**Background**

Makers of lateral-flow tests laminate the test material into cards, cut each card into strips and put one strip into each plastic cassette. Small and mid-sized plants do this by hand, which is slow and lets marked, faulty strips through. They need a test strip cutting machine that cuts the cards, discards marked strips, places good ones in cassette bases, presses the lids shut and delivers the closed cassettes. One operator puts in bases and lids by hand.

**Goals**

- Finish 25 cassettes a minute while a card lasts.
- Take cards 38 to 152.4 mm wide, 216 to 470 mm long and up to 3 mm thick, weighing up to 30 g.
- Cut strips 3.5 to 8 mm wide, within 0.1 mm of the setting. Change width without changing tools.
- Allow 1,000 N for cutting and 800 N for closing a lid.
- Handle cassettes of 100 x 20 mm, 7 mm high when closed and up to 15 g.

**Constraints**

- 20 machines a year.
- At most 1.2 m wide, 2.2 m deep and 1.8 m high with everything shut; at most 600 kg.
- Work surface 850 to 1,050 mm above the floor, with 600 mm clear for the legs under the loading place.
- It must not tip when someone leans on its front edge with 500 N.
- Supply: 230 V single phase, 2,300 W; air at 6 bar.
- Dry, clean room. No oil where cards or strips run.
- Hands work beside moving parts all day: openings to ISO 13857, crushing gaps to ISO 13854.
- The maker builds special machines. It has welding, sheet metal, milling, turning, grinding, assembly and wiring, and buys in castings, mouldings, heat treatment, coatings and standard components.

**Design reasoning**

## What 2.4 seconds must hold

At 25 a minute, each cassette gets 2.4 s. Cutting, placing, closing and unloading in series would not fit, so they must overlap. The heavy loads are 1,000 N at the cut and 800 N at the lid; the goods themselves weigh grams. The third load is a person: 500 N on the front edge.

## One strip at a time

A slitter with a row of knives cuts a whole card at once, but needs new knife spacing for each width and leaves loose strips to be separated. I choose a guillotine. The feed sets the strip width, and each strip is already single when it is discarded or placed.

Cards lie in a side drawer. Four suction cups lift one and carry it 220 mm to a track. The cups cover 35 x 175 mm, so the smallest card closes all four. A servo and a ball screw of 5 mm lead push the card's tail. The 565 mm stroke starts 5 mm behind the longest card and ends 5 mm short of the cut.

## A dial for the cassettes

A belt with eight nests on top needs about as many again on its return run, and locating and backing at each station. A 570 mm dial puts eight nests on one bearing, turning in 45° steps.

The dial stands ahead of the frame on two 12 mm steel beams. Legs to the floor would take the operator's foot room. The lowest fitting under the beams is 675 mm above the floor.

## Keeping the front down

The wing and all it carries weigh about 95 kg, some 0.4 m ahead of the front feet: 0.37 kN m. The leaning person adds 500 N x 0.72 m = 0.36 kN m. The steel deck (114 kg) and frame tubes (75 kg), centred about 0.5 m behind those feet, hold 0.92 kN m. An aluminium deck would be 75 kg lighter and leave 0.55 kN m, so the machine would then rely on its cabinet, guards and panels to stay down.

When someone leans at the right end of the front edge, the right beam takes about 1.8 x 0.36 + 0.59 x 0.37 = 0.87 kN m through two 10 mm dowels 148 mm apart: 0.87 / 0.148 = 5.9 kN, or 75 N/mm² in shear. Welded posts scatter, so a shim between beam and post is faced to anything from 2 to 6 mm.

## The cut

The blade's edge slopes 7°. A 3 mm card then has 24 mm in the cut at once, against 152 mm for a level edge. The slope uses 18.7 mm across the widest card; with 3 mm thickness that is 21.7 mm of the 30 mm stroke.

A crank of 15 mm throw needs 1,000 N x 15 mm = 15 N m. A 400 W servo through a 15:1 gearbox gives 0.94 x 1.27 x 15 = 17.9 N m continuously and is limited to 27. A 6005 bearing supports the crank ahead of the gearbox. The link pulls 41 mm in front of that bearing, so the gearbox shaft still carries part of the load.

The link pulls 13 mm outside the die face, a tipping moment of 13 N m. Sixteen springs of 30 N, under two acetal gibs, hold the blade to the die: 480 N x 78 mm = 37 N m. The gibs run dry and follow wear and regrinding. Die and blade are O1 steel, hardened and ground, with 0.5 mm radii in inside corners.

## From die to pickup, or to the bin

Three fingers rise behind the cut strip, through grooves in the blade, and draw it about 77 mm to a toothed gate that squares it. For a marked strip the gate lifts and the carrier runs on. The gate then drops behind the strip and holds it while the platen withdraws, so it falls into the bin.

The carrier's screw sits 150 mm off centre. Its 200 N limit makes 30 N m of yaw; the two long rail blocks bear 72 N m.

Two suction tubes take the good strip 295 mm to the nest. The moving parts weigh about 1.5 kg and need 12 N at 8 m/s²; the 200 W slide gives 226 N.

## Turning and pressing beside hands

The dial's inertia is about 0.4 kg m². A 45° step in 0.6 s needs 8.7 rad/s², or 3.5 N m. The 200 W servo and 30:1 gearhead give 14.4 N m. A safe limit of 15 N m keeps the rim to 53 N.

A 50 mm cylinder under the table pulls the press pad down. At 6 bar it gives 1,178 N. On the dial's bearing the full force would act 252 mm off centre, 297 N m, so an acetal pad 0.1 mm under the ring takes it. The pull is 53 mm from the guide rods. Bushes 47.5 mm apart carry up to about 660 N each, 2 N/mm². Their friction, at a coefficient of 0.15, leaves 1,178 / (1 + 0.15 x 2 x 53 / 47.5) = 880 N at the pad, before the cylinder's own friction.

The entry flap is 120 mm from the pad, too near to rely on stopping a full-force stroke. The pad therefore approaches at 0.3 bar, 75 N with its weight. Full pressure comes only within 4 mm of the closed height. Closed cassettes leave through an 8 mm slot, 22 mm from the pad.

The unloader lifts each cassette with a cup and swings it to the chute. Both its drives run at 2 bar: at most 71 N up or down, and 0.8 N m on a 185 mm arm. The lowered arm stays 26 mm above its bush.

## Making twenty a year

This volume doesn't repay moulds or casting patterns. Most machined pieces are milled aluminium with cutter-sized corners. Panels are laser-cut and folded sheet, the frame is welded 50 mm tube, and the guards are slotted profiles with 6 mm polycarbonate. The deck is faced on both sides, from 25 mm plate to 20 mm, because the pusher rail and track stand on one face and the cutter hangs under the other.

Servos, gearheads, screws, rails, cylinders, bearings and controls are bought. Each guard lid weighs about 9 kg and needs 20 N m when open; its two 150 N gas springs give 38 N m.

## Wires, hoses, assembly and service

The cabinet stands inside the base behind a rear door, with the valve terminal on its front wall. Three hoses and two leads reach the transfer through a drag chain. The loader's hoses hang in free loops.

The frame gets its cabinet first. Cutter, pusher, loader and transfer are built on the deck, which is then lowered on. Drawer, beams, dial drive, the wing with the closer, and the dial itself follow, then guards, operator panel and covers. The blade tracks' bolts can be reached from the front, and the die lifts out upward.

## Check against the brief

- **25 a minute:** to be tested. The transfer is among the longest chains: four lifts of 0.15 s and two runs of about 0.5 s, 1.6 s before vacuum delays.
- **Marked strips:** not shown. One sensor reads only the card's middle, so the buyer must say where marks lie; marks elsewhere need more sensors.
- **Card sizes:** met. The die slot is 160 x 3.5 mm; guides and end pins cover the range. The four 15 mm cups hold 7 N even at 0.1 bar, against 0.3 N.
- **Strip width 3.5 to 8 mm:** set by the feed, without new tools; 0.1 mm accuracy to be tested.
- **Cutting 1,000 N:** met for torque: 15 N m, and about 4 N m of friction at gibs and die (480 N x 0.6 x 15 mm), against the limit of 27 for a short cut. The side load on the gearbox shaft isn't shown; it must be worked out against the gearbox's rating before release.
- **Closing 800 N:** to be tested. About 880 N reaches the pad, less the cylinder's own friction, so the margin is thin. A 10% loss would leave 794 N: the cylinder's friction must be known before release, or the bore enlarged.
- **Cassette:** met; the nests fit 100 x 20 mm, the exit leaves 8 mm for 7, and the cup holds 9 N at 0.6 bar against 0.15 N.
- **Size:** met, 990 mm over lock and lid handle, 1,950 mm deep, 1,595 mm high (limits 1,200, 2,200 and 1,800).
- **Mass:** met, 540 kg against 600.
- **Heights:** met, work surface 930 mm (850 to 1,050), leg room 675 mm (at least 600).
- **Leaning:** met, 0.92 against 0.73 kN m.
- **Supply:** met. Motors total 1,000 W and the 24 V supply 240 W, about 1.7 kW with losses, against 2.3. Air is 6 bar.
- **No oil:** met at track and gibs. Screws, rails and link bearings nearby need a grease that stays put. The dry steel pair of blade and die will wear; its life is to be tested, and a blade that galls needs a coating.
- **Hand safety:** the exit slot meets its distance, 22 mm against 20. The unloader's 26 mm gap clears a finger (25) but not a hand (100): it needs a cover, or proof that 71 N is harmless. Over an empty nest full pressure starts at 11 mm, where a fingertip fits, so it must also wait for a cassette. The press approach and stopping times are to be tested.

Three weak spots stay open until the buyer has answered on them. The drawer unlocks only when all axes stand, so refilling stops production. A closed cassette clears the exit slot by 1 mm, so the dial waits until the closer has reached its height, and a proud lid stops the machine. Changing cards costs time outside the 2.4 s, since the pusher alone needs over 2 s to return from a full stroke.

design.py (build123d, millimetres) builds the pieces and their assembly, and ends with product, the parts list, where each made piece names the folder of its shop programs. Its other words: bodies: what moves as one, the first standing still; joins: how the copies of a body hold; joints: a tree, each at 0 in the pose drawn; stops: copies that meet at the end of a range; loops: pins that close a linkage; couples: gears, screws, belts and cables; followers: pushed along until they touch; springs: their two ends; cables: drawn only; order: each copy with the way it comes from, and how far; show: about six seconds of the product at work; along: threaded on before the wire is fixed; yearly: how many are made in a year; spec: the ratings, loads, sizes and flows of such a product; drives: what moves each axis; tools: tool points with their payload; unit: two parts of one bought reducer or screw. Part 1 of 7:

FILE: design.py
"""Test strip cut-and-place machine: card magazine, loader, pusher, guillotine, carrier, gate, transfer, dial, closer and unloader."""

import functools
import math
from collections import namedtuple

from build123d import *


X, Y, Z = Vector(1, 0, 0), Vector(0, 1, 0), Vector(0, 0, 1)
CUT = Mode.SUBTRACT

# ---- Sizes. The datum of all one-off pieces is the deck: the worktop's face, on the feed line, over the frame's front.
TOP = 930
PLATE = 20
HALF_WIDTH = 480
DECK_LENGTH = 1055
WING_LENGTH = 695
WING_CORNER = 25

# Frame and panels
TUBE = 50
TUBE_WALL = 4
LEG_X = 435
LEG_Y = (25, 1015)
LEG_FOOT = -860
LOW_Z, MID_Z, HIGH_Z = -820, -320, -45
INNER_RAIL_Y = 890
SIDE_HOLES_Y = (120, 420, 820, 920)
CROSS_HOLES_X = (-300, 300)
CROSS_SIDE_X, CABINET_RAIL_Y = (-350, 350), 850
SHORT_POST_X = -295
SIDE_X = LEG_X + TUBE / 2
REAR_Y = LEG_Y[1] + TUBE / 2
FLOOR_Z = LOW_Z + TUBE / 2
SKIN = 1.5
HEAVY_SKIN = 3
CABINET_SKIN = 2
PAN = 20
DOOR_Y, DOOR_Z = (45, 993), (-793, -76)
DOOR_LOCK = (103, -456)
DOOR_HINGES_Z = (-708, -144)
FRONT_X, FRONT_Z = 412, (-805, -343)
TAB, TAB_THICK = 30, 10
TAB_X, TAB_Z = 395, (-780, -360)
HATCH_X, HATCH_Z = (-255, 140), (-662, -405)
HATCH_DEPTH = 18.5
HATCH_LOCK = (-213, -548)
HATCH_HINGES_Z = (-590, -478)
DOOR_SENSOR_Z, HATCH_SENSOR_AT, SENSOR_GAP = -560, (-232, -428), 2
WELD_HINGE = 8  # axis to the welded faces
BEAM_X = (-222, 154)
BEAM = 12
BEAM_Y, BEAM_FOOT = (-688, 200), -245
BEAM_SCREWS_Z, BEAM_DOWELS_Z = (-205, -111), (-232, -84)
BEAM_SHIM, BEAM_SHIM_Z = 4, (-243, -73)
DECK_STOCK = 25
PLUG_AT, DECK_HOLE = (-244, 94), 32
SERVICE_Y, REGULATOR_AT, MAINS_AT = 9, (-365, -150), (-372, -250)
AIR_INLET = (-255, -275)
CABINET_X, CABINET_Z, CABINET_Y = 400, -200, (838, REAR_Y + 14)
CABINET_CORNER, CABINET_STAY = 20, (30, 10)
REAR_X, REAR_Z, REAR_HINGES_Z, REAR_LOCK = 425, (-812, -28), (-720, -120), (345, -496)
SEAL, KEEPER, KEEPER_FLAT, KEEPER_RAMP = (12, 6.5), 5, 20, 30
ISOLATOR_AT, ISOLATOR_RAIL, ISOLATOR_SHAFT = (345, -320), 90, 6
MAINS_BOX_X, MAINS_BOX_Z, MAINS_BOX, EARTH_AT = (-406, -338), (-286, -180), 74, (-385, -207)
CLIPS_X, CLIPS_Y, CLIP_LINE, CLIP_LOOP = (-300, 0, 280), (260, 520, 780), 7, (14, 6.5)
DRIVE_ROW_Z, DIN_ROWS_Z = -360, (-540, -690, ISOLATOR_AT[1])
DRIVES_X = (-330, -260, -190, -120, -50)
SIGNAL_GLANDS_X, MAINS_GLAND_X, GLANDS_Z = (10, 65, 120, 175), ISOLATOR_AT[0] + 14, -242
GLAND_HOLE, SIGNAL_LANES, SERVO_LANES = 44, (-15, -9, -3, 3, 9, 15), (-5, 5)
VALVE_GLAND_X = 230
GLANDS_X = (*DRIVES_X, *SIGNAL_GLANDS_X, VALVE_GLAND_X, MAINS_GLAND_X)
FILTER_X, VALVES_AT, SOFT_START_X = 260, (-150, -520), -312
BIN_X, BIN_Y, BIN_Z = (-200, 100), (30, 310), (-640, -440)
BIN_SKIN, BIN_RIM = 2, 20
STAND_Z = BIN_Z[0] - BIN_SKIN

# Magazine and loader
CARD_Z = 12
CARD = (80, 300)  # the cards as set
MAGAZINE_X, MAGAZINE_Y = -220, 630
WELL_HALF, WELL_END, WELL_Z = 270, -108, -10
RUNNER, GIB = 2, 13  # the lip of a gib on which the tray slides, and its height
TRAY_X, TRAY_Z, TRAY_FLANGE, TRAY_FOOT = (-335, -112), CARD_Z, 5, WELL_Z + RUNNER
DRAWER_BACK = TRAY_X[0] + 12
DRAWER_LOCK_X, DRAWER_LOCK_Y, DRAWER_LOCK_Z = (DRAWER_BACK + 10, DRAWER_BACK + 80), (876, 901, 918), (14, 56)
ARMATURE_THREAD = 7.5  # its drill stops short of the drawer's face
DRAWER_TRAVEL = 195
FENCE_SLOTS, FENCE_HALF = 100, 215
STOP_HOLES = [112.5 + 8 * k for k in range(17)]  # from the middle of the cups, for cards of 216 to 470
LOADER_LIFT = 80
SPIDER_Z = 150
STEMS = ((10, 80), (-10, 50), (10, -50), (-10, -80))
LOADER_Z = 275
LOADER_POST_X = 270

# Pusher, shear, carrier and gate
TRACK_Y = (341, 965)
GUIDE_KNOBS_Y, GUIDE_TAPS_X = (450, 810), (45, 60, 75, 90)
GUIDE_WIDTH, GUIDE_SLOT = 34, (12, 27)  # the knobs stay outside the card, and the left guide clear of the drawer, for cards of 38 to 152.4
GUIDE_MID, GUIDE_HALF, GUIDE_NOSE, GUIDE, GUIDE_LEAD_IN = sum(GUIDE_KNOBS_Y) / 2, 325, (10, 40), 6, 3.5
HOLD_DOWN, HOLD_DOWN_X, HOLD_DOWN_Y, HOLD_DOWN_SLOPE = 0.5, (-7.5, -0.5, 16), (347, 351, 375), 8.5
HOLD_DOWN_LENGTH = GUIDE / math.sin(math.radians(HOLD_DOWN_SLOPE))
TONGUE_HALF, TONGUE_Z, CHANNEL_HALF, CHANNEL_Z = 10, CARD_Z - 1, 12, CARD_Z - 2.5  # the pusher runs in a channel below the card
WINDOW_HALF, SILL_Z, WINDOW_Z = 92, CARD_Z - 0.5, CARD_Z + 12
PUSHER_TIP, PUSHER_TRAVEL, PUSHER_LEAD = 870, 565, 5
PUSHER_RAIL_X, PUSHER_SCREW_X = 148, 193
PUSHER_BLOCK_Y = PUSHER_TIP - 75
SCREW_Z = 22
DIE_Y, DIE, DIE_HALF, DIE_Z = 300, 20, 112, (-114, 66)
HOLDER_Y = DIE_Y + DIE
SLOT_HALF, SLOT, LAND = 80, 3.5, 4
TRACK_LINE, TRACK_DOWELS_Y, DIE_PINS_X, CLEAT_DOWELS_X, CLEAT_Z = 104, (-62, 62), (-90, 90), (-60, 60), -53
BLADE, BLADE_HALF, BLADE_Z = 8, 95, (-102, 64)
TRACK_LIP, TRACK_PLAY, TRACK_DOWEL_FIT = 83, 0.3, 5.03
BLADE_GIB, BLADE_GIB_X, GIB_SPRINGS_Y, GIB_SPRING = (9, 116, 3), 90.5, [14 * k - 49 for k in range(8)], (8, 5, 3)
COVER_Z = CARD_Z + 2.8  # passes stock of 3, and lies too low for a strip of 3.5 to turn over
EDGE_Z, EDGE_SLOPE, BEVEL = 27, 7, 30
QUENCH_R = 0.5  # inside corners of what is hardened
THROW, LINK, BLADE_PIN_Z = 15, 95, -72
CRANK_Z = BLADE_PIN_Z - LINK - THROW
SHEAR_RATIO = 15
CRANK_DISC, CRANK_SHOULDER, CRANK_HUB = (50, 26), (30, 4), (25.01, 16)
LINK_PIN, LINK_SPAN, LINK_WASHER = (8, 12, 10.5), (0.25, 10.25), 2
KEYED_BORE, KEY = 16.02, (5, 10.3)  # DIN 6885: width, and its floor from the axis
BASE_X, BASE_Y = (-235, 155), (52, 400)
CARRIER_Y, CARRIER_TRAVEL, CARRIER_LEAD = 262, 180, 10
CARRIER_RAIL_X, CARRIER_SCREW_X = 90, -150
CARRIER_RAIL, CARRIER_RAIL_Y, CARRIAGE_Y, CARRIER_LIMIT = 230, 168, 260, 200
BRACKET_X, BRACKET_Y, BRACKET_FLANGE = (-75, -58), (230, 253, 283), 11
CARRIER_Z = (-7, -1)
PLATEN_HALF, PLATEN_Y, PLATEN_RAMP = 76, (214, 291.5), 1.5
SUPPORT_Z, PLATEN_Z = CARD_Z - 0.3, CARD_Z - 0.6  # each a step down on the strip's way from the die
GROOVES_X, GROOVE_Z = (12, 28, 48, 68), PLATEN_Z - 1.8
FINGER_PITCH, AXLE, CROSS_ROD = 8, (222, 1), (CARRIER_Y, 2.5)
FINGER_STROKE = 2.2
SUPPORTS_X, SUPPORT_TRAVEL, SPRING_Y, SPRING_Z = (-36, -17, 17, 36), 9, (228, 252), 2
SPRING_WIRE, SPRING_OUTER, SPRING_FREE = 0.5, 5.2, 30
GATE_Y, GATE_Z, GATE_LIFT = 209, 16.5, 10
CARRIER_STEP, EAR = 77, (117, 207, 220)  # to the gate, where the ear lies over a sensor
GATE_RODS_X, GATE_POSTS_X, GATE_PLANE = (-190, 116), (-222, 142), 228
GATE_ROD, GATE_POST = 120, 125
YOKE_Z = GATE_Z - GATE_ROD
GATE_FOOT_Z = -2 * PLATE - GATE_POST
REJECT_HALF, REJECT_KNEE, REJECT_RUN, REJECT_SLOPE = 85, -30, 130, 20

# Transfer
PICK_Y, PICK_LIFT = 212, 40
TRANSFER_RANGE, TRANSFER_LEAD = (-5, 300), 16
SLIDE_X, SLIDE_Y, SLIDE_Z = 225, (-185, 265), 140
SLIDER_Y = PICK_Y - 14
TUBES_X, HOUSING_Z = 7.5, PLATEN_Z + PICK_LIFT + 20
ARM_HALF = 22
DISTRIBUTOR_AT = (52, PICK_Y + 14.5, SLIDE_Z + ARM_HALF)
ARM_BACK, NEST_SENSOR_X = PICK_Y + 8.5, -44
CHAIN_X, CHAIN, CHAIN_R, CHAIN_PITCH = 269.5, (37, 15), 38, 20
CHAIN_ENDS_Y, CHAIN_BEND_Y, CHAIN_LUG = (-66, 234), 254, (16, 2)  # the fixed and the moving end
CHAIN_BED_Z, CHAIN_TRAY_Y, CHAIN_TRAY = 102, (-84, 262), (45, 25, 4)
CHAIN_RUNS_Z = (CHAIN_BED_Z + CHAIN[1] / 2, CHAIN_BED_Z + CHAIN[1] / 2 + 2 * CHAIN_R)
CHAIN_BRACKET_Z = CHAIN_RUNS_Z[1] - CHAIN[1] / 2

# Dial, closer, unloader and chute
DIAL_Y, DIAL_R, DISC_R, DIAL_Z = -335, 285, 145, (-4, 8)
HUB_R, HUB_Z, SPIGOT_Z = 175, -16, DIAL_Z[0] + 2
RING_CIRCLE, RING_DOWEL_ANGLE = DISC_R + 16, 15
BED_Z = (-64, -44)
DIAL_RATIO = 30
SPINDLE_D, SPINDLE_Z = (79.98, 112, 39.98), (BED_Z[1] - 2, HUB_Z - 8, HUB_Z, HUB_Z + 8)
SPINDLE_BORE = 32
NESTS, NEST_R, NEST_START = 8, 252, 22.5
NEST_HALF, NEST_BACK, NEST = 84, 228, 6
SCOOP, SCOOP_DEPTH, SCOOP_START = 20, 4, 17
CASSETTE = (100, 20)
CLOSER_Y, CLOSER_RODS_X, CLOSER_STROKE = -640, 45, 20
CLOSER_ROD, PRESS_Z, ANVIL_Z, CLOSER_GUIDE_Z = 186, 48, -60, 25
HEIGHT_SCREW_Y = CLOSER_Y + 2  # clear of the middle hole in the press arm's face
CUSHION, PAD = 3, 10
CLOSER_VALVE_X, CLOSER_VALVE_Y, CLOSER_VALVE_Z = (-92, -62), (-645, -575), (-100, -23)
BACKING_Z, JACK_Z = (DIAL_Z[0] - 10.1, DIAL_Z[0] - 0.1), DIAL_Z[0] - 6.1
HOOD_X, HOOD_Y, HOOD_Z = (-170, 72), (-665, -515), 89
HOOD_POST_X, HOOD_POST_Y = (-164, -108), (-657, -637)
HOOD_BAR_X, HOOD_BAR_Z, HOOD_SEAM_X = -132, 58, -121.5
HOOD_HINGES_X, HOOD_HINGE_Z, HOOD_HEEL_Y = (-75, 35), 30.5, -619
SWITCH_GAP, SWITCH_BRACKET = 5, (23, 32, 6)
EXIT_Y, EXIT_Z, HOOD_HEM_Z = (-598, -563), DIAL_Z[1] + 8, DIAL_Z[1] + 2  # ISO 13857: a slot of 8 keeps a fingertip within 20
FLAP_Y, FLAP_TOP = (-636, -486), 48  # it reaches in past the nests, their pins and their scoops
FLAP_HINGES_Y = tuple(sum(FLAP_Y) / 2 + y for y in (-35, 35))
CHEEK_X, CHEEK_Y = -160, FLAP_Y[1] + 1
UNLOADER_AT, UNLOADER_ARM, UNLOADER_ANGLE = (95, -650), 185, 21
UNLOADER_LIFT, UNLOADER_SWING = 30, (-58, 36)
UNLOADER_ROD_Z, UNLOADER_ARM_Z, SWIVEL_Z = (-49, 138), 108, -75
UNLOADER_BLOCK = 40  # ISO 13854: the arm stays 25 above its bush
BLOCK_HOLES_X, BLOCK_HOLES_Z, BLOCK_GROOVE_X = 14, 26, 5
ROD_FLAT, SWIVEL_R, SWIVEL_SHAFT = 5.5, 28, 8
ARM_MOUNTS_X, TIE_Z = (60, 115), 6
HEAD_Z = (75, 124)
CHUTE_X, CHUTE_TOP, CHUTE_SLOPE, CHUTE_LENGTH, CHUTE_SIDE = (164, 280), (-605, 18), 38, 152, 20
STOPS_AT = ((-264, -637), (405, -625))

# Guards
BAR, SMALL_BAR, PANE = 30, 25, 6
SLOT_DEPTH = {BAR: 9.5, SMALL_BAR: 7.5}
PANE_PLAY, PANE_CORNER = 0.3, 21
GUARD_X, GUARD_Y, GUARD_Z = (-320, 450), (200, 1035), 460
SPINE_X, MULLION_X = sum(GUARD_X) / 2, 50
GUARD_MID = sum(GUARD_Y) / 2
PORTAL_X, PORTAL_Z = (-135, 320), 253
LOW_GUARD_Y, LOW_RAIL_Z, FRONT_BAR_Z = -227.5, 44.5, 112
GUARD_FEET_Y = (-36, 132)
SKIRT_Z = DIAL_Z[1] + 11  # passes a cassette with its lid loose
SKIRT_GATE_X, SKIRT_GATE_Z = (180, 268), FRONT_BAR_Z - 16  # where the nests run in
GASKET = (4, 2)
LID_Y, LID_LOW_Z, LID_RAIL_X = (232, 1003), 75, SPINE_X - 32
HINGE_LEAF, HINGE_REACH, KNUCKLE_Z = 4, 16, 4.2
LID_HINGES_Y = (-346, -111, 59, 294)  # the two lids' hinges pass each other on the spine
STRUT_FOOT, STRUT_HEAD, STRUT_LENGTH, STRUT_OFFSET = (-235, 225), (-65, 422), 385, 10
GUARD_DOOR_HINGES_Z, GUARD_DOOR_KNOBS_Z = (95, 190), (75, 148, 222)
HANDLE_PITCH, SWITCH_PITCH = 130, 22
BEACON_X = -292

# Operator panel
PIVOT, PANEL_ANGLE, PANEL_REACH, PANEL_Z = (62, 148), -53, 265, 515
POST, POST_WALL = 30, 3
PIVOT_HUB, BRACKET_HALF = 27, 35
PANEL_SWING, STOP_PIN, STOP_PIN_R, STOP_HEAD = 35, 8, 31.5, 13
PANEL = (395, 280, 85)
PANEL_ARM_Z = (357, 415)
SCREEN_AT, SCREEN = (-51, -2), (202, 166)
BUTTON_X, BUTTONS_Z = 124, (68, -10, -86)

DECK = Pos(0, 0, TOP)
ALU, STEEL, SHEET, STAINLESS = "aluminium 6061-T6", "mild steel S235", "steel DC01", "stainless steel 304"
SILVER, BLACK, FRAME_GREY, TOP_GREY, BOX_GREY, WHITE = "aluminium", "black paint", "#4e5056 paint", "#85847e paint", "#7e817f paint", "#d9d8d4 paint"
BLACK_ANODISED = "#1c1c1e aluminium"

# ---- Features

PIECES = {}
PITCH = {3: 0.5, 4: 0.7, 5: 0.8, 6: 1, 8: 1.25, 10: 1.5, 12: 1, 13.16: 1.337, 16: 2, 19: 1, 22: 1.5}  # M12 x 1 sensors, G1/4, M19 x 1 locks, M22 x 1.5 buttons
CLEARANCE = {3: 3.4, 4: 4.5, 5: 5.5, 6: 6.6, 8: 9, 10: 11}
HEAD_ROOM = {3: 6, 4: 8, 5: 10, 6: 11, 8: 14.5, 10: 17.5}
HEADS = {"Cap": "ISO4762", "Button": "ISO7380", "Flat": "ISO10642", "Set": "ISO4026"}
PRESS_FIT = 0.02  # a pin's hole is reamed so much under its size
POINT = 0.3  # height of a drill's point, in diameters
LEAD_IN = 0.4


def made(name, material, finish):
    def listed(build):
        PIECES[name] = {"folder": build.__name__.removeprefix("make_"), "material": material, "finish": finish}
        return functools.cache(build)
    return listed


def bought(name, sold_as, finish, grams=None, material="steel", threads=(), **more):
    def listed(build):
        PIECES[name] = {"bought": sold_as, "finish": finish, "material": material, **({"grams": grams} if grams else {}), **({"threads": list(threads)} if threads else {}), **more}
        return functools.cache(build)
    return listed


def thread(d, start, way, length, male=False):
    return {"male": male, "d": d, "pitch": PITCH[d], "from": list(Vector(start)), "to": list(Vector(start) + way * length)}


def threads_of(holes):
    return [thread(hole.d, hole.at, hole.way, hole.depth) for hole in holes]


def placed(origin, z_dir=Z, x_dir=None):
    return Plane(origin=origin, x_dir=x_dir, z_dir=z_dir).location


def point(place, at):
    return (place * Pos(Vector(at))).position


def about(middle, half):
    return middle - half, middle + half


def block(x, y, z, mode=Mode.ADD):
    with Locations((min(x), min(y), min(z))):
        Box(abs(x[1] - x[0]), abs(y[1] - y[0]), abs(z[1] - z[0]), align=(Align.MIN,) * 3, mode=mode)


def rod(d, start, way, length, mode=Mode.ADD):
    with Locations(placed(start, way)):
        Cylinder(d / 2, length, align=(Align.CENTER, Align.CENTER, Align.MIN), mode=mode)


def prism(axis, corners, span, mode=Mode.ADD):
    """An outline extruded along an axis. Corners are (y, z), (x, z) or (x, y); a third number rounds the corner."""
    low, high = sorted(span)
    plane = {"x": Plane.YZ.offset(low), "y": Plane.XZ.offset(-high), "z": Plane.XY.offset(low)}[axis]
    with BuildSketch(plane, mode=Mode.PRIVATE) as outline:
        Polygon(*[corner[:2] for corner in corners], align=None)
        for u, v, *radius in corners:
            if radius and radius[0]:
                fillet(outline.vertices().sort_by_distance((u, v, 0))[0], radius[0])
    extrude(outline.sketch, high - low, dir=plane.z_dir, mode=mode)


def rectangle(u, v, radius=0):
    return [(u[0], v[0], radius), (u[1], v[0], radius), (u[1], v[1], radius), (u[0], v[1], radius)]


def clipped(u, v, clip):
    return [(u[0] + clip, v[0]), (u[1] - clip, v[0]), (u[1], v[0] + clip), (u[1], v[1] - clip), (u[1] - clip, v[1]), (u[0] + clip, v[1]), (u[0], v[1] - clip), (u[0], v[0] + clip)]


def slot(axis, a, b, width, span):
    """A slot with round ends about the points a and b."""
    low, high = sorted(span)
    plane = {"x": Plane.YZ.offset(low), "y": Plane.XZ.offset(-high), "z": Plane.XY.offset(low)}[axis]
    with BuildSketch(plane, mode=Mode.PRIVATE) as outline:
        SlotCenterPoint(((a[0] + b[0]) / 2, (a[1] + b[1]) / 2), b, width)
    extrude(outline.sketch, high - low, dir=plane.z_dir, mode=CUT)


def turned(profile, place=Location(), mode=Mode.ADD):
    """A profile of (radius, z) revolved about z."""
    with BuildPart(mode=Mode.PRIVATE) as round_part:
        with BuildSketch(Plane.XZ):
            Polygon(*profile, align=None)
        revolve(axis=Axis.Z)
    add(place * round_part.part, mode=mode)


def circle_of(count, radius, start=0):
    return [(radius * math.cos(a), radius * math.sin(a)) for a in (math.radians(start + 360 * k / count) for k in range(count))]


def grid(xs, ys, zs):
    as_list = lambda values: values if isinstance(values, (tuple, list)) else [values]
    return [(x, y, z) for x in as_list(xs) for y in as_list(ys) for z in as_list(zs)]


Hole = namedtuple("Hole", "kind d at way depth through")


def holes(kind, d, places, way, depth, through=True):
    """kind: drill, tap, ream, bore, counterbore or countersink."""
    return [Hole(kind, d, Vector(at), way, depth, through) for at in places]


@functools.cache
def hole_shape(kind, d, depth, through):
    r = d / 2
    profile = [(0, 0), (r, 0), (r, depth), (0, depth)]
    if kind == "countersink":
        profile = [(0, 0), (r, 0), (0, r)]
    elif kind in ("ream", "bore") and d >= 8:
        profile[1:2] = [(r + LEAD_IN, 0), (r, LEAD_IN)]
    elif kind == "tap" and not through:
        core, floor = round(d - PITCH[d], 1), depth + 2 * PITCH[d]
        profile[3:] = [(core / 2, depth), (core / 2, floor), (0, floor + POINT * core)]
    elif kind == "drill" and not through:
        profile[3] = (0, depth + POINT * d)
    return Solid.revolve(Face(Wire.make_polygon([(u, 0, v) for u, v in profile])), 360, Axis.Z)


Groove = namedtuple("Groove", "kind d a b way depth")


def vee(a, b, way, depth):
    """A 90 degree groove from a to b; along an edge it is a lead-in."""
    return Groove("chamfer", 2 * depth, Vector(a), Vector(b), way, depth)


def groove_shape(kind, d, a, b, way, depth):
    """kind: chamfer or ball."""
    length = (b - a).length
    with BuildPart(mode=Mode.PRIVATE) as groove:
        if kind == "ball":
            rod(d, (0, 0, depth - d / 2), X, length)
        else:
            prism("x", [(-depth, 0), (depth, 0), (0, depth)], (0, length))
        with Locations(*grid((0, length), 0, depth - d / 2)):
            if kind == "ball":
                Sphere(d / 2, rotation=(0, 90, 0))
            else:
                Cone(depth, 0, depth, align=(Align.CENTER, Align.CENTER, Align.MIN))
    return placed(a, way, b - a) * groove.part


def drill(builder, *patterns, grooves=()):
    """The last features of a piece. The piece keeps its lists of holes and grooves and its undrilled blank for the programs."""
    pattern, blank = [hole for group in patterns for hole in group], builder.part
    add([placed(hole.at, hole.way) * hole_shape(hole.kind, hole.d, round(hole.depth, 3), hole.through) for hole in pattern] + [groove_shape(*groove) for groove in grooves], mode=CUT)
    builder.part.blank, builder.part.holes, builder.part.grooves = blank, pattern, list(grooves)


class Screws:
    """A pattern of screws. seats: where the heads bear; way: where the shanks point; grip: from there to the thread; sink: depth of the counterbore; on: the places of a pattern that repeats."""
    places = {}

    def __init__(self, head, d, length, way, grip, seats, sink=0, on=(Location(),)):
        self.head, self.d, self.length, self.way, self.grip, self.sink, self.on = head, d, length, way, grip, sink, list(on)
        self.seats, self.piece = [Vector(seat) for seat in seats], f"{head} screw M{d}x{length}"
        PIECES[self.piece] = {"bought": f"{HEADS[head]} M{d}x{length}", "finish": "stainless steel" if head == "Flat" else "blackened steel"}
        like = Screws.places.setdefault(self.piece, [])
        self.first = len(like) + 1
        like += [place * placed(seat, -way) for place in self.on for seat in self.seats]

    def lines(self, copies):
        """Seats and directions: on the copies given, or in the pattern's own frame."""
        for place in [self.on[k] for k in copies] or [Location()]:
            for seat in self.seats:
                yield point(place, seat), point(place, self.way) - place.position

    def clear(self, *copies):
        found = []
        for seat, way in self.lines(copies):
            found += holes("drill", CLEARANCE[self.d], [seat - way * self.sink], way, self.sink + self.grip)
            if self.sink:
                found += holes("counterbore", HEAD_ROOM[self.d], [seat - way * self.sink], way, self.sink, False)
            if self.head == "Flat":
                found += holes("countersink", 2.24 * self.d, [seat], way, 1.12 * self.d, False)
        return found

    def taps(self, *copies, through=0):
        depth = through or math.ceil(self.length - self.grip + 1.5 * PITCH[self.d])
        return [Hole("tap", self.d, seat + way * self.grip, way, depth, bool(through)) for seat, way in self.lines(copies)]

    def names(self, *copies):
        return [f"{self.piece}-{self.first + k * len(self.seats) + i}" for k in copies or range(len(self.on)) for i in range(len(self.seats))]

    def steps(self, *copies):
        return [{"put": self.names(k), "from": rounded(self.on[k].position - point(self.on[k], self.way)), "travel": self.length + self.sink + 2} for k in copies or range(len(self.on))]


def rounded(vector):
    return [round(value, 4) + 0 for value in vector]


@functools.cache
def make_screw(head, d, length):
    dk, k = {"Cap": ({3: 5.5, 4: 7, 5: 8.5, 6: 10, 8: 13, 10: 16}[d], d), "Button": ({3: 5.7, 4: 7.6, 5: 9.5, 6: 10.5}.get(d), 0.55 * d), "Flat": (2.24 * d, 0), "Set": (d, 0)}[head]
    r, key = d / 2, {3: 2.5, 4: 3, 5: 4, 6: 5, 8: 6, 10: 8}[d] * {"Cap": 1, "Set": 0.6}.get(head, 0.8)
    crown = {"Cap": [(r, 0), (dk / 2, 0), (dk / 2, 0.9 * k), (0.45 * dk, k)], "Button": [(r, 0), (dk / 2, 0), (dk / 2, 0.2 * k), (0.38 * dk, 0.7 * k), (0.25 * dk, k)], "Flat": [(r, r - dk / 2), (dk / 2, 0)], "Set": [(r, 0)]}[head]
    with BuildPart() as screw:
        turned([(0, -length), (r, -length), *crown, (0, k)])
        prism("z", circle_of(6, key / math.sqrt(3)), (k - 0.4 * d, k), CUT)
    return screw.part


def screws(piece):
    head, size = piece.split(" screw M")
    return [DECK * place * make_screw(head, *map(int, size.split("x"))) for place in Screws.places[piece]]


def folded(u, v, t, depth, sides="uUvV", place=Location()):
    """A pan folded from sheet, inside radius t: outer face on z = 0, flanges up to depth at the low (u, v) and high (U, V) sides."""
    r = 2 * t
    x = (u[0] + r * ("u" in sides), u[1] - r * ("U" in sides))
    y = (v[0] + r * ("v" in sides), v[1] - r * ("V" in sides))
    with BuildPart(mode=Mode.PRIVATE) as pan:
        block(x, y, (0, t))
        for side in sides:
            axis, edge, span = {"u": ("y", u[0], y), "U": ("y", u[1], y), "v": ("x", v[0], x), "V": ("x", v[1], x)}[side]
            inward = 1 if side.islower() else -1
            prism(axis, [(edge + inward * (r + 1), 0), (edge, 0, r), (edge, depth), (edge + inward * t, depth), (edge + inward * t, t, t), (edge + inward * (r + 1), t)], span)
    add(place * pan.part)


# ---- Places of the bought units and of the pieces that repeat

LEGS = [Pos(x, y, LEG_FOOT) for y in LEG_Y for x in (-LEG_X, LEG_X)]
SIDE_RAILS = [Pos(x, 0, z) for z in (LOW_Z, HIGH_Z) for x in (-LEG_X, LEG_X)]
CROSS_RAILS = [Pos(0, y, z) for z in (LOW_Z, HIGH_Z) for y in LEG_Y] + [Pos(0, LEG_Y[0], MID_Z), Pos(0, INNER_RAIL_Y, HIGH_Z), Pos(0, CABINET_RAIL_Y, LOW_Z)]
BEAM_POSTS = [placed((x + side * ((BEAM + TUBE) / 2 + BEAM_SHIM), LEG_Y[0], 0), Z, X * side) for x, side in zip(BEAM_X, (1, -1))]
BEAM_DOWELS = [post * placed((-TUBE / 2 - BEAM_SHIM - BEAM, 0, z), X) for post in BEAM_POSTS for z in BEAM_DOWELS_Z]
TABS = [placed((x, 0, z), Y) for x in (-TAB_X, TAB_X) for z in TAB_Z] + [placed((-SIDE_X, TUBE + TAB / 2, DOOR_LOCK[1]), X), placed((EARTH_AT[0], SERVICE_Y + HEAVY_SKIN, EARTH_AT[1]), Y, Z)]
WELD_HINGES = [placed((-SIDE_X - WELD_HINGE, DOOR_Y[1] + WELD_HINGE, z), Z, X) for z in DOOR_HINGES_Z] + [placed((HATCH_X[1] + WELD_HINGE, -PAN - WELD_HINGE, z), Z, Y) for z in HATCH_HINGES_Z]
WELD_HINGES += [placed((-REAR_X - WELD_HINGE, REAR_Y + WELD_HINGE, z), Z, -Y) for z in REAR_HINGES_Z]
HINGE_EYES = WELD_HINGES[:2] + [hinge * Rot(0, 0, 180) for hinge in WELD_HINGES[2:]]
LOCKS = [placed((-SIDE_X - PAN, *DOOR_LOCK), X, -Y), placed((HATCH_LOCK[0], -PAN - HATCH_DEPTH, HATCH_LOCK[1]), Y, -X), placed((REAR_LOCK[0], REAR_Y + PAN, REAR_LOCK[1]), -Y, X)]
LOCK_GRIPS = (30.2, 20.2, 30.2)
SENSOR_TAB = placed((-SIDE_X, TUBE + TAB / 2, DOOR_SENSOR_Z), X)
DOOR_SENSORS = [SENSOR_TAB * Pos(0, 0, SKIN + SENSOR_GAP - PAN), placed((HATCH_SENSOR_AT[0], SKIN + SENSOR_GAP - PAN - HATCH_DEPTH, HATCH_SENSOR_AT[1]), Y)]
DOOR_SENSOR_NUTS = [SENSOR_TAB * Pos(0, 0, TAB_THICK)] + [placed((HATCH_SENSOR_AT[0], y, HATCH_SENSOR_AT[1]), Y) for y in (-PAN - 4, SKIN - PAN)]
CABINET_WALL = placed((0, CABINET_Y[0] + CABINET_SKIN, 0), Y, -X)
DIN_RAILS = [CABINET_WALL * Pos(0, z) for z in DIN_ROWS_Z]
SHORT_RAIL = DIN_RAILS[2] * Pos(-ISOLATOR_AT[0], 0)
ISOLATOR_HANDLE = placed((ISOLATOR_AT[0], REAR_Y + PAN, ISOLATOR_AT[1]), Y, X)
CABINET_INSIDE = (CABINET_X - CABINET_SKIN, (FLOOR_Z + HEAVY_SKIN + CABINET_SKIN, CABINET_Z - CABINET_SKIN))
CABINET_CORNERS = [placed((side * CABINET_INSIDE[0], CABINET_Y[0] + 7, CABINET_INSIDE[1][high]), Y, way) for side, high, way in ((-1, 1, X), (1, 1, -Z), (1, 0, -X), (-1, 0, Z))]
CABINET_STAYS = [Pos(x, REAR_Y, 0) for x in CROSS_SIDE_X]
CLIPS = [placed((CLIP_LINE - LEG_X, y, HIGH_Z - TUBE / 2), -Z, X) for y in CLIPS_Y] + [placed((x, INNER_RAIL_Y, HIGH_Z - TUBE / 2), -Z, -Y) for x in CLIPS_X]
DRIVES = [CABINET_WALL * Pos(-x, DRIVE_ROW_Z) for x in DRIVES_X]
FILTER = CABINET_WALL * Pos(-FILTER_X, DRIVE_ROW_Z)
EARTH_LUG = TABS[5] * Pos(0, 0, TAB_THICK)
VALVES = placed((VALVES_AT[0], CABINET_Y[0], VALVES_AT[1]), -Y, X)
SOFT_START = placed((SOFT_START_X, CABINET_Y[0], VALVES_AT[1]), -Y, X)

GIBS = [placed((-294, MAGAZINE_Y + side * (WELL_HALF - 1), WELL_Z), Z, X * -side) for side in (-1, 1)]
FENCES = [placed((MAGAZINE_X + side * (CARD[0] + 1) / 2, MAGAZINE_Y, TRAY_Z), Z, X * side) for side in (-1, 1)]
FENCE_CLAMPS = [fence * Pos(14, y, 0) for fence in FENCES for y in about(0, FENCE_SLOTS)]
DRAWER_HANDLES = [placed((TRAY_X[0], y, 36), -X, Y) for y in about(MAGAZINE_Y, 140)]
TAIL_PINS = [Pos(MAGAZINE_X, y, TRAY_Z) for y in about(MAGAZINE_Y, min(y for y in STOP_HOLES if y > CARD[1] / 2 + 4))]  # one at each end centres the stack under the cups
SPIDER = Pos(MAGAZINE_X, MAGAZINE_Y, SPIDER_Z)
LOADER_CYLINDER = placed((MAGAZINE_X, MAGAZINE_Y, SPIDER_Z + 27), -Z, -X)
GUIDES = [placed((side * (CARD[0] + 1) / 2, GUIDE_MID, CARD_Z), Z, X * side) for side in (-1, 1)]
HOLD_DOWNS = [Pos(guide.position.X, 0, CARD_Z + GUIDE) for guide in GUIDES]
GUIDE_KNOBS = grid(about(0, min(x for x in GUIDE_TAPS_X if x >= GUIDES[1].position.X + GUIDE_SLOT[0])), GUIDE_KNOBS_Y, CARD_Z + GUIDE)

SCREW_LENGTHS = (658, 234)
SCREW_DRIVES = [Pos(PUSHER_SCREW_X, PUSHER_TIP - 24, 0), placed((CARRIER_SCREW_X, DIE_Y + 4, -2 * PLATE), -Z, -X)]
END_BLOCKS = [place * Pos(0, -length, 0) for place, length in zip(SCREW_DRIVES, SCREW_LENGTHS)]
SCREW_AXES = [place * placed((0, 0, SCREW_Z), Y, X) for place in SCREW_DRIVES]
NUTS = [axis * Pos(0, 0, -21) for axis in SCREW_AXES]
SMALL_SERVOS = [place * placed((0, 78, SCREW_Z), -Y, Z) for place in SCREW_DRIVES]
PUSHER_RAIL = Pos(PUSHER_RAIL_X, 515, 0)
PUSHER_CARRIAGE = Pos(PUSHER_RAIL_X, PUSHER_BLOCK_Y, 0)
CARRIER_RAILS = [Pos(x, CARRIER_RAIL_Y, -PLATE) for x in about(0, CARRIER_RAIL_X)]
CARRIAGES = [Pos(x, CARRIAGE_Y, -PLATE) for x in about(0, CARRIER_RAIL_X)]
BRACKET_DOWELS = grid(sum(BRACKET_X) / 2, (BRACKET_Y[0] + 7, BRACKET_Y[2] - 7), CARRIER_Z[1])
SHEAR_FACE = placed((0, DIE_Y, 0), -Y, X)
TRACKS = [SHEAR_FACE * Pos(0, sum(DIE_Z) / 2) * Rot(0, 0, turn) for turn in (0, 180)]
TRACK_DOWELS = [track * placed((TRACK_LINE, y, 16), -Z) for track in TRACKS for y in TRACK_DOWELS_Y]
GIB_SPRINGS = [track * Pos(BLADE_GIB_X, y, BLADE + BLADE_GIB[2]) for track in TRACKS for y in GIB_SPRINGS_Y]
DIE_PINS = [placed((x, HOLDER_Y + PLATE, DIE_Z[0] - 4), -Y) for x in DIE_PINS_X]  # the die stands on them, and lifts out upward
CLEAT_DOWELS = [placed((x, HOLDER_Y + 6, CLEAT_Z), Y) for x in CLEAT_DOWELS_X]
GEARHEADS = [placed((0, HOLDER_Y + PLATE, CRANK_Z), -Y, -Z), placed((0, DIAL_Y, BED_Z[0]), Z, X)]
GEARHEAD_LENGTH = 70
BIG_SERVOS = [place * Pos(0, 0, -GEARHEAD_LENGTH) * Rot(0, 0, turn) for place, turn in zip(GEARHEADS, (0, 180))] + [placed((SLIDE_X - 17, SLIDE_Y[1] + 70, SLIDE_Z), -Y, X)]
CRANK = placed((0, DIE_Y + 18, CRANK_Z), -Y, -Z)
CRANK_BEARING = CRANK * Pos(0, 0, -CRANK_HUB[1])
LINK_PINS = [placed((0, DIE_Y - BLADE, z), -Y, Z) for z in (CRANK_Z + THROW, BLADE_PIN_Z)]
FINGER_CYLINDER = Pos(0, CARRIER_Y, CARRIER_Z[0] - 40) * Rot(0, 0, 90)
GATE_CYLINDER = Pos(sum(GATE_RODS_X) / 2, GATE_PLANE, GATE_FOOT_Z) * Rot(0, 0, 180)
REJECT_SLIDE = placed((0, GATE_PLANE - 15, GATE_FOOT_Z), -Y, X)
PICK_CYLINDER = placed((0, PICK_Y, HOUSING_Z + 33), -Z, -X)
MARK_SENSOR, NEST_SENSOR = placed((0, HOLDER_Y + PLATE, 52), Y, -X), placed((NEST_SENSOR_X, ARM_BACK, SLIDE_Z), -Y, X)
SENSORS = [placed((205, PUSHER_BLOCK_Y, 0.5), -Z), placed((205, PUSHER_BLOCK_Y - PUSHER_TRAVEL, 0.5), -Z), placed((110.5, sum(EAR[1:]) / 2 - CARRIER_STEP, -9), -Z), placed((60, DIE_Y + 1.5, -123), Y), placed((-150, DIAL_Y, HUB_Z - 2), -Z)]
SENSOR_NUTS = [place * Pos(0, 0, to_back) for place, to_back in zip(SENSORS, (20.5, 20.5, 31, 38.5, 46))]

DIAL = Pos(0, DIAL_Y, 0)
NEST_PLACES = [Rot(0, 0, NEST_START - 90 + 360 * k / NESTS) * Pos(0, 0, DIAL_Z[1] - NEST) for k in range(NESTS)]
NEST_PINS = [(x, NEST_R + y, 0) for x in about(0, 40) for y in about(0, CASSETTE[1] / 2 + 2.2)] + grid(about(0, CASSETTE[0] / 2 + 2.2), NEST_R, 0)
NEST_DOWELS = grid(about(0, 76), 251, 0)
RING_DOWEL = (*circle_of(1, RING_CIRCLE, RING_DOWEL_ANGLE)[0], DIAL_Z[1])
DIAL_BEARING = DIAL * Pos(0, 0, BED_Z[1] - 2)
CLOSER_CYLINDER = placed((0, CLOSER_Y, ANVIL_Z), -Z, X)
CLOSER_DOWELS = grid(about(0, 26), CLOSER_Y + 4, CLOSER_GUIDE_Z)
UNLOADER = Pos(*UNLOADER_AT, 0)
UNLOADER_TURN = UNLOADER * Rot(0, 0, UNLOADER_ANGLE)
UNLOADER_CYLINDER = placed((BEAM_X[1] - BEAM / 2 - 10, UNLOADER_AT[1], SWIVEL_Z - 19 - UNLOADER_LIFT), Z, -Y)
CHUTE = Pos(0, *CHUTE_TOP) * Rot(CHUTE_SLOPE, 0, 0)
CHUTE_SEATS = [Vector(seat) for seat in grid(CHUTE_X[0], -668, (-128, -78))]  # a screw below, a knob above
CHUTES = [CHUTE, CHUTE * Pos(0, -CHUTE_LENGTH - 0.5, -2)]
STOP_BOXES = [Pos(x, y, -PLATE) * Rot(0, 0, 180 * (x > 0)) for x, y in STOPS_AT]
FOOT_SOCKETS = [placed((x, -120, BEAM_FOOT - 2), -Z) for x in about(0, 60)]

GUARD_TURN = Pos(SPINE_X, GUARD_MID, 0) * Rot(0, 0, 180) * Pos(-SPINE_X, -GUARD_MID, 0)
LIDS = [Location(), GUARD_TURN]
ROOF_Z = GUARD_Z + BAR / 2
LID_HINGE_X = SPINE_X - HINGE_REACH
LID_HINGES = [lid * Pos(LID_HINGE_X, GUARD_MID + y, ROOF_Z) for lid in LIDS for y in LID_HINGES_Y]
LOW_GUARD_SIDE = PORTAL_X[0] - SMALL_BAR / 2
DOOR_HINGES = [placed((LOW_GUARD_SIDE, LOW_GUARD_Y + HINGE_REACH, z), -X, -Y) for z in GUARD_DOOR_HINGES_Z]
GUARD_FEET = [placed((LOW_GUARD_SIDE, y, 0), Z, -X) for y in GUARD_FEET_Y]
SKIRT_X = (PORTAL_X[0] + SMALL_BAR / 2, PORTAL_X[1] - SMALL_BAR / 2)
SKIRT_Y = LOW_GUARD_Y + SMALL_BAR / 2
FRONT_SKIRT_FIXINGS = [placed((x, SKIRT_Y, FRONT_BAR_Z), Y, Z) for x in (-80, 80, 285)]
SKIRT_HINGE = placed((sum(SKIRT_GATE_X) / 2, SKIRT_Y + PANE, SKIRT_GATE_Z), Y, Z)
FLAP_SWITCH, FLAP_MAGNET = [placed((SKIRT_GATE_X[0] + 6.25 * side, SKIRT_Y + PANE, 35), Y, X * side) for side in (-1, 1)]
SIDE_SKIRT_FIXINGS = [placed((x, y, LOW_RAIL_Z), X * side, Z) for x, side in zip(SKIRT_X, (1, -1)) for y in (-170, -10, 150)]
STRUT_ENDS = [(lid, y + side * BAR / 2, side) for lid in LIDS for y, side in zip(GUARD_Y, (1, -1))]
STRUT_ARMS = [lid * placed((GUARD_X[0] + BAR / 2, y, STRUT_FOOT[1]), Y * side, X) for lid, y, side in STRUT_ENDS]
STRUT_LUGS = [lid * placed((STRUT_HEAD[0], y + side * 17, GUARD_Z - BAR / 2), Z, X * side) for lid, y, side in STRUT_ENDS]
STRUT_WAY = Vector(STRUT_HEAD[0] - STRUT_FOOT[0], 0, STRUT_HEAD[1] - STRUT_FOOT[1])
STRUT_FEET = [lid * placed((STRUT_FOOT[0], y + side * STRUT_OFFSET, STRUT_FOOT[1]), Y * side, STRUT_WAY) for lid, y, side in STRUT_ENDS]
STRUT_HEADS = [lid * placed((STRUT_HEAD[0], y + side * STRUT_OFFSET, STRUT_HEAD[1]), Y * side, -STRUT_WAY) for lid, y, side in STRUT_ENDS]
LID_SWITCHES = [lid * placed((GUARD_X[0] + BAR / 2, 950, z), X, Y) for lid in LIDS for z in (LID_LOW_Z - BAR, LID_LOW_Z)]
FLAP_AXIS = (HOOD_X[0] + PANE + KNUCKLE_Z, HOOD_Z - PANE - KNUCKLE_Z)
HOOD_HINGES = [placed((FLAP_AXIS[0], y, HOOD_Z - PANE), -Z, X) for y in FLAP_HINGES_Y]
FLAP_HINGES = [placed((HOOD_X[0] + PANE, y, FLAP_AXIS[1]), X, Z) for y in FLAP_HINGES_Y]
HOOD_MAGNET = placed((HOOD_X[0] + 33, sum(FLAP_Y) / 2, HOOD_Z + PANE + 14), X, Y)
HOOD_SENSOR = HOOD_MAGNET * Pos(0, 0, 2 * 13 + SWITCH_GAP) * Rot(180, 0, 0)  # face to face with its magnet
FRONT_HINGES = [placed((x, HOOD_Y[0], HOOD_HINGE_Z), -Y, -Z) for x in HOOD_HINGES_X]
HOOD_CABLE_X, HOOD_CABLE_Y = HOOD_SENSOR.position.X - 6.5, HOOD_Y[0] - 11
TIE_MOUNTS = [placed((HOOD_CABLE_X, HOOD_Y[0] + 33, HOOD_Z), Z, Y)] + [UNLOADER_TURN * Pos(x, 0, UNLOADER_ARM_Z + 10) for x in ARM_MOUNTS_X]
CATCHES = [placed((PORTAL_X[0], GUARD_Y[0] - BAR / 2, z), -Y, X) for z in GUARD_DOOR_KNOBS_Z]  # magnets above and below, the interlock between them
KNOBS = [placed((LOW_GUARD_SIDE, 168, z), -X) for z in GUARD_DOOR_KNOBS_Z]
BEACON = placed((BEACON_X, GUARD_Y[1], ROOF_Z), Z, Y)

STOP_PIN_ANGLE = PANEL_SWING + math.degrees(math.asin((STOP_PIN + STOP_HEAD) / 2 / STOP_PIN_R))
STOP_PINS = [point(Pos(*PIVOT, PANEL_ARM_Z[0] - 2) * Rot(0, 0, angle), (STOP_PIN_R, 0, 0)) for angle in about(90, STOP_PIN_ANGLE)]
PANEL_TURN = Pos(*PIVOT, 0) * Rot(0, 0, PANEL_ANGLE)
TO_MULLION = Rot(0, 0, 90 - PANEL_ANGLE)
CLAMP_ANGLE = 50
CLAMP = Rot(0, 0, CLAMP_ANGLE) * placed((PIVOT_HUB, 0, PANEL_ARM_Z[1] - 36), -X, Z)  # a lever behind the arm clamps it on the post with 25 N m
PANEL_FACE = PANEL_TURN * placed((PANEL_REACH, -15 - PANEL[2], PANEL_Z), -Y, X)
HANDLES = [lid * placed((GUARD_X[0] - BAR / 2, GUARD_MID, LID_LOW_Z), -X, Y) for lid in LIDS] + [PANEL_FACE * placed((side * PANEL[0] / 2, 0, -30), X * side, Y) for side in (-1, 1)]
BUTTONS = [PANEL_FACE * Pos(BUTTON_X, z) for z in BUTTONS_Z]
STOPS = [Pos(x, y, 0) for x, y in STOPS_AT] + BUTTONS[2:]
MAINS = placed((MAINS_AT[0], SERVICE_Y, MAINS_AT[1]), -Y)
PANEL_NUTS = [place * Pos(0, 0, -t) for place, t in ((STOPS[0], 4), (STOPS[1], 4), (BUTTONS[2], 3), (BUTTONS[0], 3), (BUTTONS[1], 3), (MAINS, HEAVY_SKIN), (FOOT_SOCKETS[0], 2), (FOOT_SOCKETS[1], 2))]

# ---- Screws; those of shear, carrier, transfer, dial and unloader are set with thread locker

DECK_SCREWS = Screws("Flat", 6, 30, -Z, PLATE, grid(LEG_X, SIDE_HOLES_Y, 0) + grid(-LEG_X, SIDE_HOLES_Y[::3], 0) + grid(CROSS_HOLES_X, LEG_Y, 0) + grid(CROSS_HOLES_X[1], INNER_RAIL_Y, 0))
SIDE_PANEL_SCREWS = Screws("Button", 6, 12, -X, 2, grid(SIDE_X + 2, about(520, 350), (LOW_Z, HIGH_Z)))
STAY_SCREWS = Screws("Button", 6, 16, -Y, CABINET_STAY[1], [(0, CABINET_STAY[1], HIGH_Z)], on=CABINET_STAYS)
STAY_FOOT_SCREWS = Screws("Button", 5, 12, Z, CABINET_SKIN, [(0, CABINET_STAY[1] / 2, CABINET_Z - CABINET_SKIN)], on=CABINET_STAYS)
ISOLATOR_HANDLE_SCREWS = Screws("Button", 3, 12, -Z, 9, grid(about(0, 27), about(0, 27), 9), on=[ISOLATOR_HANDLE])
MAINS_BOX_SCREWS = Screws("Button", 4, 12, Y, HEAVY_SKIN, [(MAINS_BOX_X[0] + 7, SERVICE_Y, MAINS_BOX_Z[0] + 7), (MAINS_BOX_X[1] - 7, SERVICE_Y, EARTH_AT[1] - 16)])
CLIP_SCREWS = Screws("Button", 5, 8, -Z, 1, [(0, 0, 1)], on=CLIPS)
FRONT_PANEL_SCREWS = Screws("Button", 6, 30, Y, PAN, grid(about(0, TAB_X), -PAN, TAB_Z))
FLOOR_SCREWS = Screws("Button", 6, 12, -Z, HEAVY_SKIN, grid(CROSS_HOLES_X, LEG_Y[0], FLOOR_Z + HEAVY_SKIN))
CABINET_SCREWS = Screws("Button", 6, 16, -Z, HEAVY_SKIN + CABINET_SKIN, grid(CROSS_HOLES_X, LEG_Y[1], FLOOR_Z + HEAVY_SKIN + CABINET_SKIN))
INNER_GUARD_SCREWS = Screws("Button", 6, 12, -Y, 2, grid(CROSS_SIDE_X, TUBE + 2, (MID_Z, HIGH_Z)))
CAM_SCREWS = Screws("Button", 4, 8, -Z, 2, [(0, 0, 2)], on=[lock * Pos(0, 0, grip) for lock, grip in zip(LOCKS, LOCK_GRIPS)])

BEAM_SCREWS = Screws("Cap", 10, 20, -X, TUBE_WALL + BEAM_SHIM, grid(TUBE_WALL - TUBE / 2, 0, BEAM_SCREWS_Z), sink=TUBE - TUBE_WALL, on=BEAM_POSTS)  # their heads lie inside the tube
EARTH_SCREW = Screws("Button", 6, 12, -Z, 3, [(0, 0, 3)], on=[EARTH_LUG])
WING_SCREWS = Screws("Flat", 6, 30, -Z, PLATE, grid(BEAM_X[0], (-40, -110, -560, -670), 0) + grid(BEAM_X[1], (-40, -600), 0))
BOX_FRONT_SCREWS = Screws("Button", 4, 12, Y, 2, grid(BEAM_X, BEAM_Y[0] - 2, (-220, -45)))
BOX_FLOOR_SCREWS = Screws("Button", 4, 12, Z, 2, grid(BEAM_X, (-640, -40), BEAM_FOOT - 2))
REGULATOR_SCREWS = Screws("Button", 4, 12, -Y, HEAVY_SKIN, grid(about(REGULATOR_AT[0], 12), SERVICE_Y + HEAVY_SKIN, REGULATOR_AT[1] + 12))
DIN_SCREWS = Screws("Button", 4, 6, -Z, 1, grid(about(0, 335), 0, 1), on=DIN_RAILS[:2])
SHORT_RAIL_SCREWS = Screws("Button", 4, 6, -Z, 1, grid(about(0, ISOLATOR_RAIL / 2 - 8), 0, 1), on=[SHORT_RAIL])
DRIVE_SCREWS = Screws("Button", 4, 8, -Z, 3, grid(0, about(0, 82), 3), on=DRIVES + [FILTER])
VALVE_SCREWS = Screws("Button", 4, 8, -Z, 3, grid(about(0, 108), 0, 3), on=[VALVES])
SOFT_START_SCREWS = Screws("Button", 4, 8, -Z, 3, grid(0, about(0, 45), 3), on=[SOFT_START])

WELL_SCREWS = Screws("Flat", 6, 20, -Z, PLATE + WELL_Z, grid(-LEG_X, SIDE_HOLES_Y[1:3], WELL_Z) + [(CROSS_HOLES_X[0], INNER_RAIL_Y, WELL_Z), (-215, 388, WELL_Z)])
GIB_SCREWS = Screws("Button", 4, 20, -Z, GIB, grid((-140, -60, 60, 140), 6, GIB), on=GIBS)
DRAWER_STOP = Screws("Cap", 6, 12, -Z, 0, [(TRAY_X[0] + 10, MAGAZINE_Y, WELL_Z)])
DRAWER_FRONT_SCREWS = Screws("Cap", 4, 25, Z, 15, grid(TRAY_X[0] + 6, (MAGAZINE_Y - 230, MAGAZINE_Y + 30, MAGAZINE_Y + 230), TRAY_FOOT + 5), sink=5)
DRAWER_HANDLE_SCREWS = Screws("Cap", 4, 20, Z, 12, grid(about(0, 45), 0, -12), on=DRAWER_HANDLES)
ARMATURE_SCREWS = Screws("Cap", 4, 12, -X, 6, grid(DRAWER_BACK + 6, DRAWER_LOCK_Y[0] + 11.5, about(sum(DRAWER_LOCK_Z) / 2, 14)), sink=4)
DRAWER_LOCK_SCREWS = Screws("Cap", 5, 30, -Z, 16, grid((DRAWER_LOCK_X[1] - 34, DRAWER_LOCK_X[1] - 11), sum(DRAWER_LOCK_Y[1:]) / 2, 16), sink=8)
LOADER_POST_SCREWS = Screws("Cap", 8, 35, Z, PLATE, grid(about(LOADER_POST_X, 16), MAGAZINE_Y + 97, -PLATE))
LOADER_BEAM_SCREWS = Screws("Cap", 8, 30, Y, 15, grid(about(LOADER_POST_X, 18), MAGAZINE_Y + 62, about(LOADER_Z, 18)))
RODLESS_SCREWS = Screws("Cap", 6, 25, -Y, 15, grid((MAGAZINE_X - 58, 58), MAGAZINE_Y + 77, LOADER_Z))
ADAPTER_SCREWS = Screws("Cap", 5, 12, Y, 6, grid(about(MAGAZINE_X, 36), MAGAZINE_Y + 16, about(LOADER_Z, 15)), sink=6)
TWIN_SCREWS = Screws("Cap", 5, 25, Y, 14, grid(0, -4, (-20, -50)), sink=6, on=[LOADER_CYLINDER, UNLOADER_CYLINDER])
SPIDER_SCREWS = Screws("Cap", 5, 16, -Z, 8, grid(about(0, 22), 0, 27), on=[LOADER_CYLINDER, UNLOADER_CYLINDER * Pos(0, 0, UNLOADER_LIFT)])
EJECTOR_SCREWS = Screws("Cap", 4, 16, Z, 8, grid(-45, about(0, 12), 0), on=[SPIDER])

TRACK_SCREWS = Screws("Cap", 5, 16, -Z, 6, grid(about(0, 88), (370, 630, 940), CARD_Z - 6), sink=6)
HOLD_DOWN_SCREWS = Screws("Button", 4, 6, -Z, HOLD_DOWN, [place.position + Vector(10 * side, y, HOLD_DOWN) for place, side in zip(HOLD_DOWNS, (-1, 1)) for y in about(sum(HOLD_DOWN_Y[1:]) / 2, 6)])
PUSHER_RAIL_SCREWS = Screws("Cap", 4, 20, -Z, 9.7, grid(0, list(range(-300, 301, 60)), 9.7), sink=5.3, on=[PUSHER_RAIL])
NUT_BLOCK_SCREWS = Screws("Cap", 4, 16, -Z, 12, grid(about(0, 13), about(0, 13), 40), sink=8, on=[PUSHER_CARRIAGE])
PUSHER_ARM_SCREWS = Screws("Cap", 5, 16, -Z, 10, grid(173, about(PUSHER_BLOCK_Y, 20), 58))
PUSHER_FINGER_SCREWS = Screws("Cap", 5, 16, -Z, 10, grid(0, about(PUSHER_TIP + 78, 6.5), 58))
MOTOR_BLOCK_SCREWS = Screws("Cap", 5, 45, -Z, 36, grid(about(0, 23.5), (28, 56), 36), sink=8, on=SCREW_DRIVES)
END_BLOCK_SCREWS = Screws("Cap", 5, 45, -Z, 36, grid(about(0, 18), -9, 36), sink=4, on=END_BLOCKS)
RETAINER_SCREWS = Screws("Flat", 4, 12, Y, 4, grid(about(0, 22), -4, SCREW_Z), on=SCREW_DRIVES)
NUT_SCREWS = Screws("Cap", 4, 20, -Z, 10, [(x, y, 10) for x, y in circle_of(4, 16, 45)], on=NUTS)
SMALL_SERVO_SCREWS = Screws("Cap", 4, 12, Z, 5, [(x, y, -5) for x, y in circle_of(4, 23, 45)], on=SMALL_SERVOS)

BASE_SCREWS = Screws("Flat", 6, 30, -Z, PLATE, grid(-205, (80, 320), 0) + grid(138, (80, 160), 0) + grid(about(0, 70), 385, 0))
CLEAT_SCREWS = Screws("Cap", 8, 40, Z, 26, grid(about(0, 45), HOLDER_Y + PLATE + 13, CLEAT_Z - 13))
HOLDER_SCREWS = Screws("Cap", 8, 40, -Y, 26, grid(about(0, 76), HOLDER_Y + PLATE + 26, CLEAT_Z))
TRACK_BOLTS = Screws("Cap", 6, 40, -Z, 29, grid(TRACK_LINE, (-76, -34, 34, 76), 9), sink=7, on=TRACKS)  # clear of the base plate, for a key from the front
LINK_SCREWS = Screws("Cap", 8, 20, -Z, LINK_PIN[2] + LINK_WASHER, [(0, 0, LINK_PIN[2] + LINK_WASHER)], on=LINK_PINS)
COVER_SCREWS = Screws("Cap", 4, 16, -Z, 10, grid(about(0, TRACK_LINE), 28, 26), on=[SHEAR_FACE])
SENSOR_SCREWS = Screws("Cap", 4, 30, -Z, 20, grid(about(0, 12), 0, 20), on=[MARK_SENSOR, NEST_SENSOR])
GEARHEAD_SCREWS = Screws("Cap", 5, 20, -Z, 9, [(x, y, 9) for x, y in circle_of(4, 31, 45)], sink=11, on=GEARHEADS)
BIG_SERVO_SCREWS = Screws("Cap", 5, 16, Z, 7, [(x, y, -7) for x, y in circle_of(4, 35, 45)], on=BIG_SERVOS)
CRANK_SET_SCREW = Screws("Set", 5, 10, -X, 0, [(20, 0, 9)], on=[CRANK])
CARRIER_RAIL_SCREWS = Screws("Cap", 3, 10, -Z, 3.5, grid(0, list(range(-100, 101, 25)), 3.5), sink=4.5, on=CARRIER_RAILS)
CARRIAGE_SCREWS = Screws("Cap", 3, 8, -Z, 5, grid(about(0, 10), about(0, 10), 18), sink=1, on=CARRIAGES)
NUT_BRACKET_SCREWS = Screws("Flat", 5, 16, -Z, 6, grid(sum(BRACKET_X) / 2, (BRACKET_Y[0] + 19, BRACKET_Y[2] - 19), CARRIER_Z[1]))
FINGER_CYLINDER_SCREWS = Screws("Flat", 4, 12, -Z, 6, grid(about(0, 8), about(0, 8), 46), on=[FINGER_CYLINDER])
PLATEN_SCREWS = Screws("Cap", 4, 12, -Z, 6, grid(about(0, 55), (226, 272), CARRIER_Z[1] + 6), sink=PLATEN_Z - CARRIER_Z[1] - 6)
GATE_SCREWS = Screws("Cap", 6, 16, -Z, 6, grid(GATE_RODS_X, GATE_PLANE, GATE_Z + 6), sink=6)
YOKE_SCREWS = Screws("Cap", 6, 25, Z, 12, grid(GATE_RODS_X, GATE_PLANE, YOKE_Z - 12))
GATE_ROD_SCREW = Screws("Cap", 4, 16, -Z, 7, [(0, 0, 56.5)], sink=5, on=[GATE_CYLINDER])
GATE_CYLINDER_SCREWS = Screws("Cap", 4, 20, Z, 15, grid(about(0, 9), about(0, 9), -15), on=[GATE_CYLINDER])
POST_TOP_SCREWS = Screws("Cap", 6, 25, -Z, 13, grid(GATE_POSTS_X, GATE_PLANE, -PLATE - 7), sink=7)
POST_FOOT_SCREWS = Screws("Cap", 6, 25, Z, 15, grid(GATE_POSTS_X, GATE_PLANE, GATE_FOOT_Z - 15))
REJECT_SCREWS = Screws("Button", 4, 8, -Z, SKIN, grid(about(0, 65), -7.5, SKIN), on=[REJECT_SLIDE])

UPRIGHT_SCREWS = Screws("Cap", 8, 35, Z, PLATE, grid(SLIDE_X + 10, (75, 135), -PLATE))
SLIDE_SCREWS = Screws("Cap", 5, 25, -X, PLATE, grid(SLIDE_X + PLATE, (40, 140), about(SLIDE_Z, 14)))
TRANSFER_ARM_SCREWS = Screws("Cap", 5, 20, X, 12, grid(SLIDE_X - 45, about(SLIDER_Y, 10), about(SLIDE_Z, 12)))
PICK_CYLINDER_SCREWS = Screws("Cap", 4, 20, Y, 11, grid(0, -2.5, (-20, -50)), sink=6, on=[PICK_CYLINDER])
HOUSING_SCREWS = Screws("Cap", 4, 16, -Z, 10, grid(about(0, 18), 0, 27), sink=6, on=[PICK_CYLINDER])
CHAIN_TRAY_SCREWS = Screws("Button", 5, 16, -X, CHAIN_TRAY[2], grid(SLIDE_X + PLATE + CHAIN_TRAY[2], (40, 140), CHAIN_BED_Z - 15))
CHAIN_BRACKET_SCREWS = Screws("Cap", 5, 20, -Z, 10, grid((SLIDE_X - 59, SLIDE_X - 41), ARM_BACK + 6, SLIDE_Z + ARM_HALF + 10), sink=CHAIN_BRACKET_Z - SLIDE_Z - ARM_HALF - 10)
CHAIN_SCREWS = Screws("Button", 4, 8, -Z, CHAIN_LUG[1], grid(about(0, 10), -9, CHAIN_LUG[1]), on=[Pos(CHAIN_X, y, z) for y, z in zip(CHAIN_ENDS_Y, (CHAIN_BED_Z, CHAIN_BRACKET_Z))])
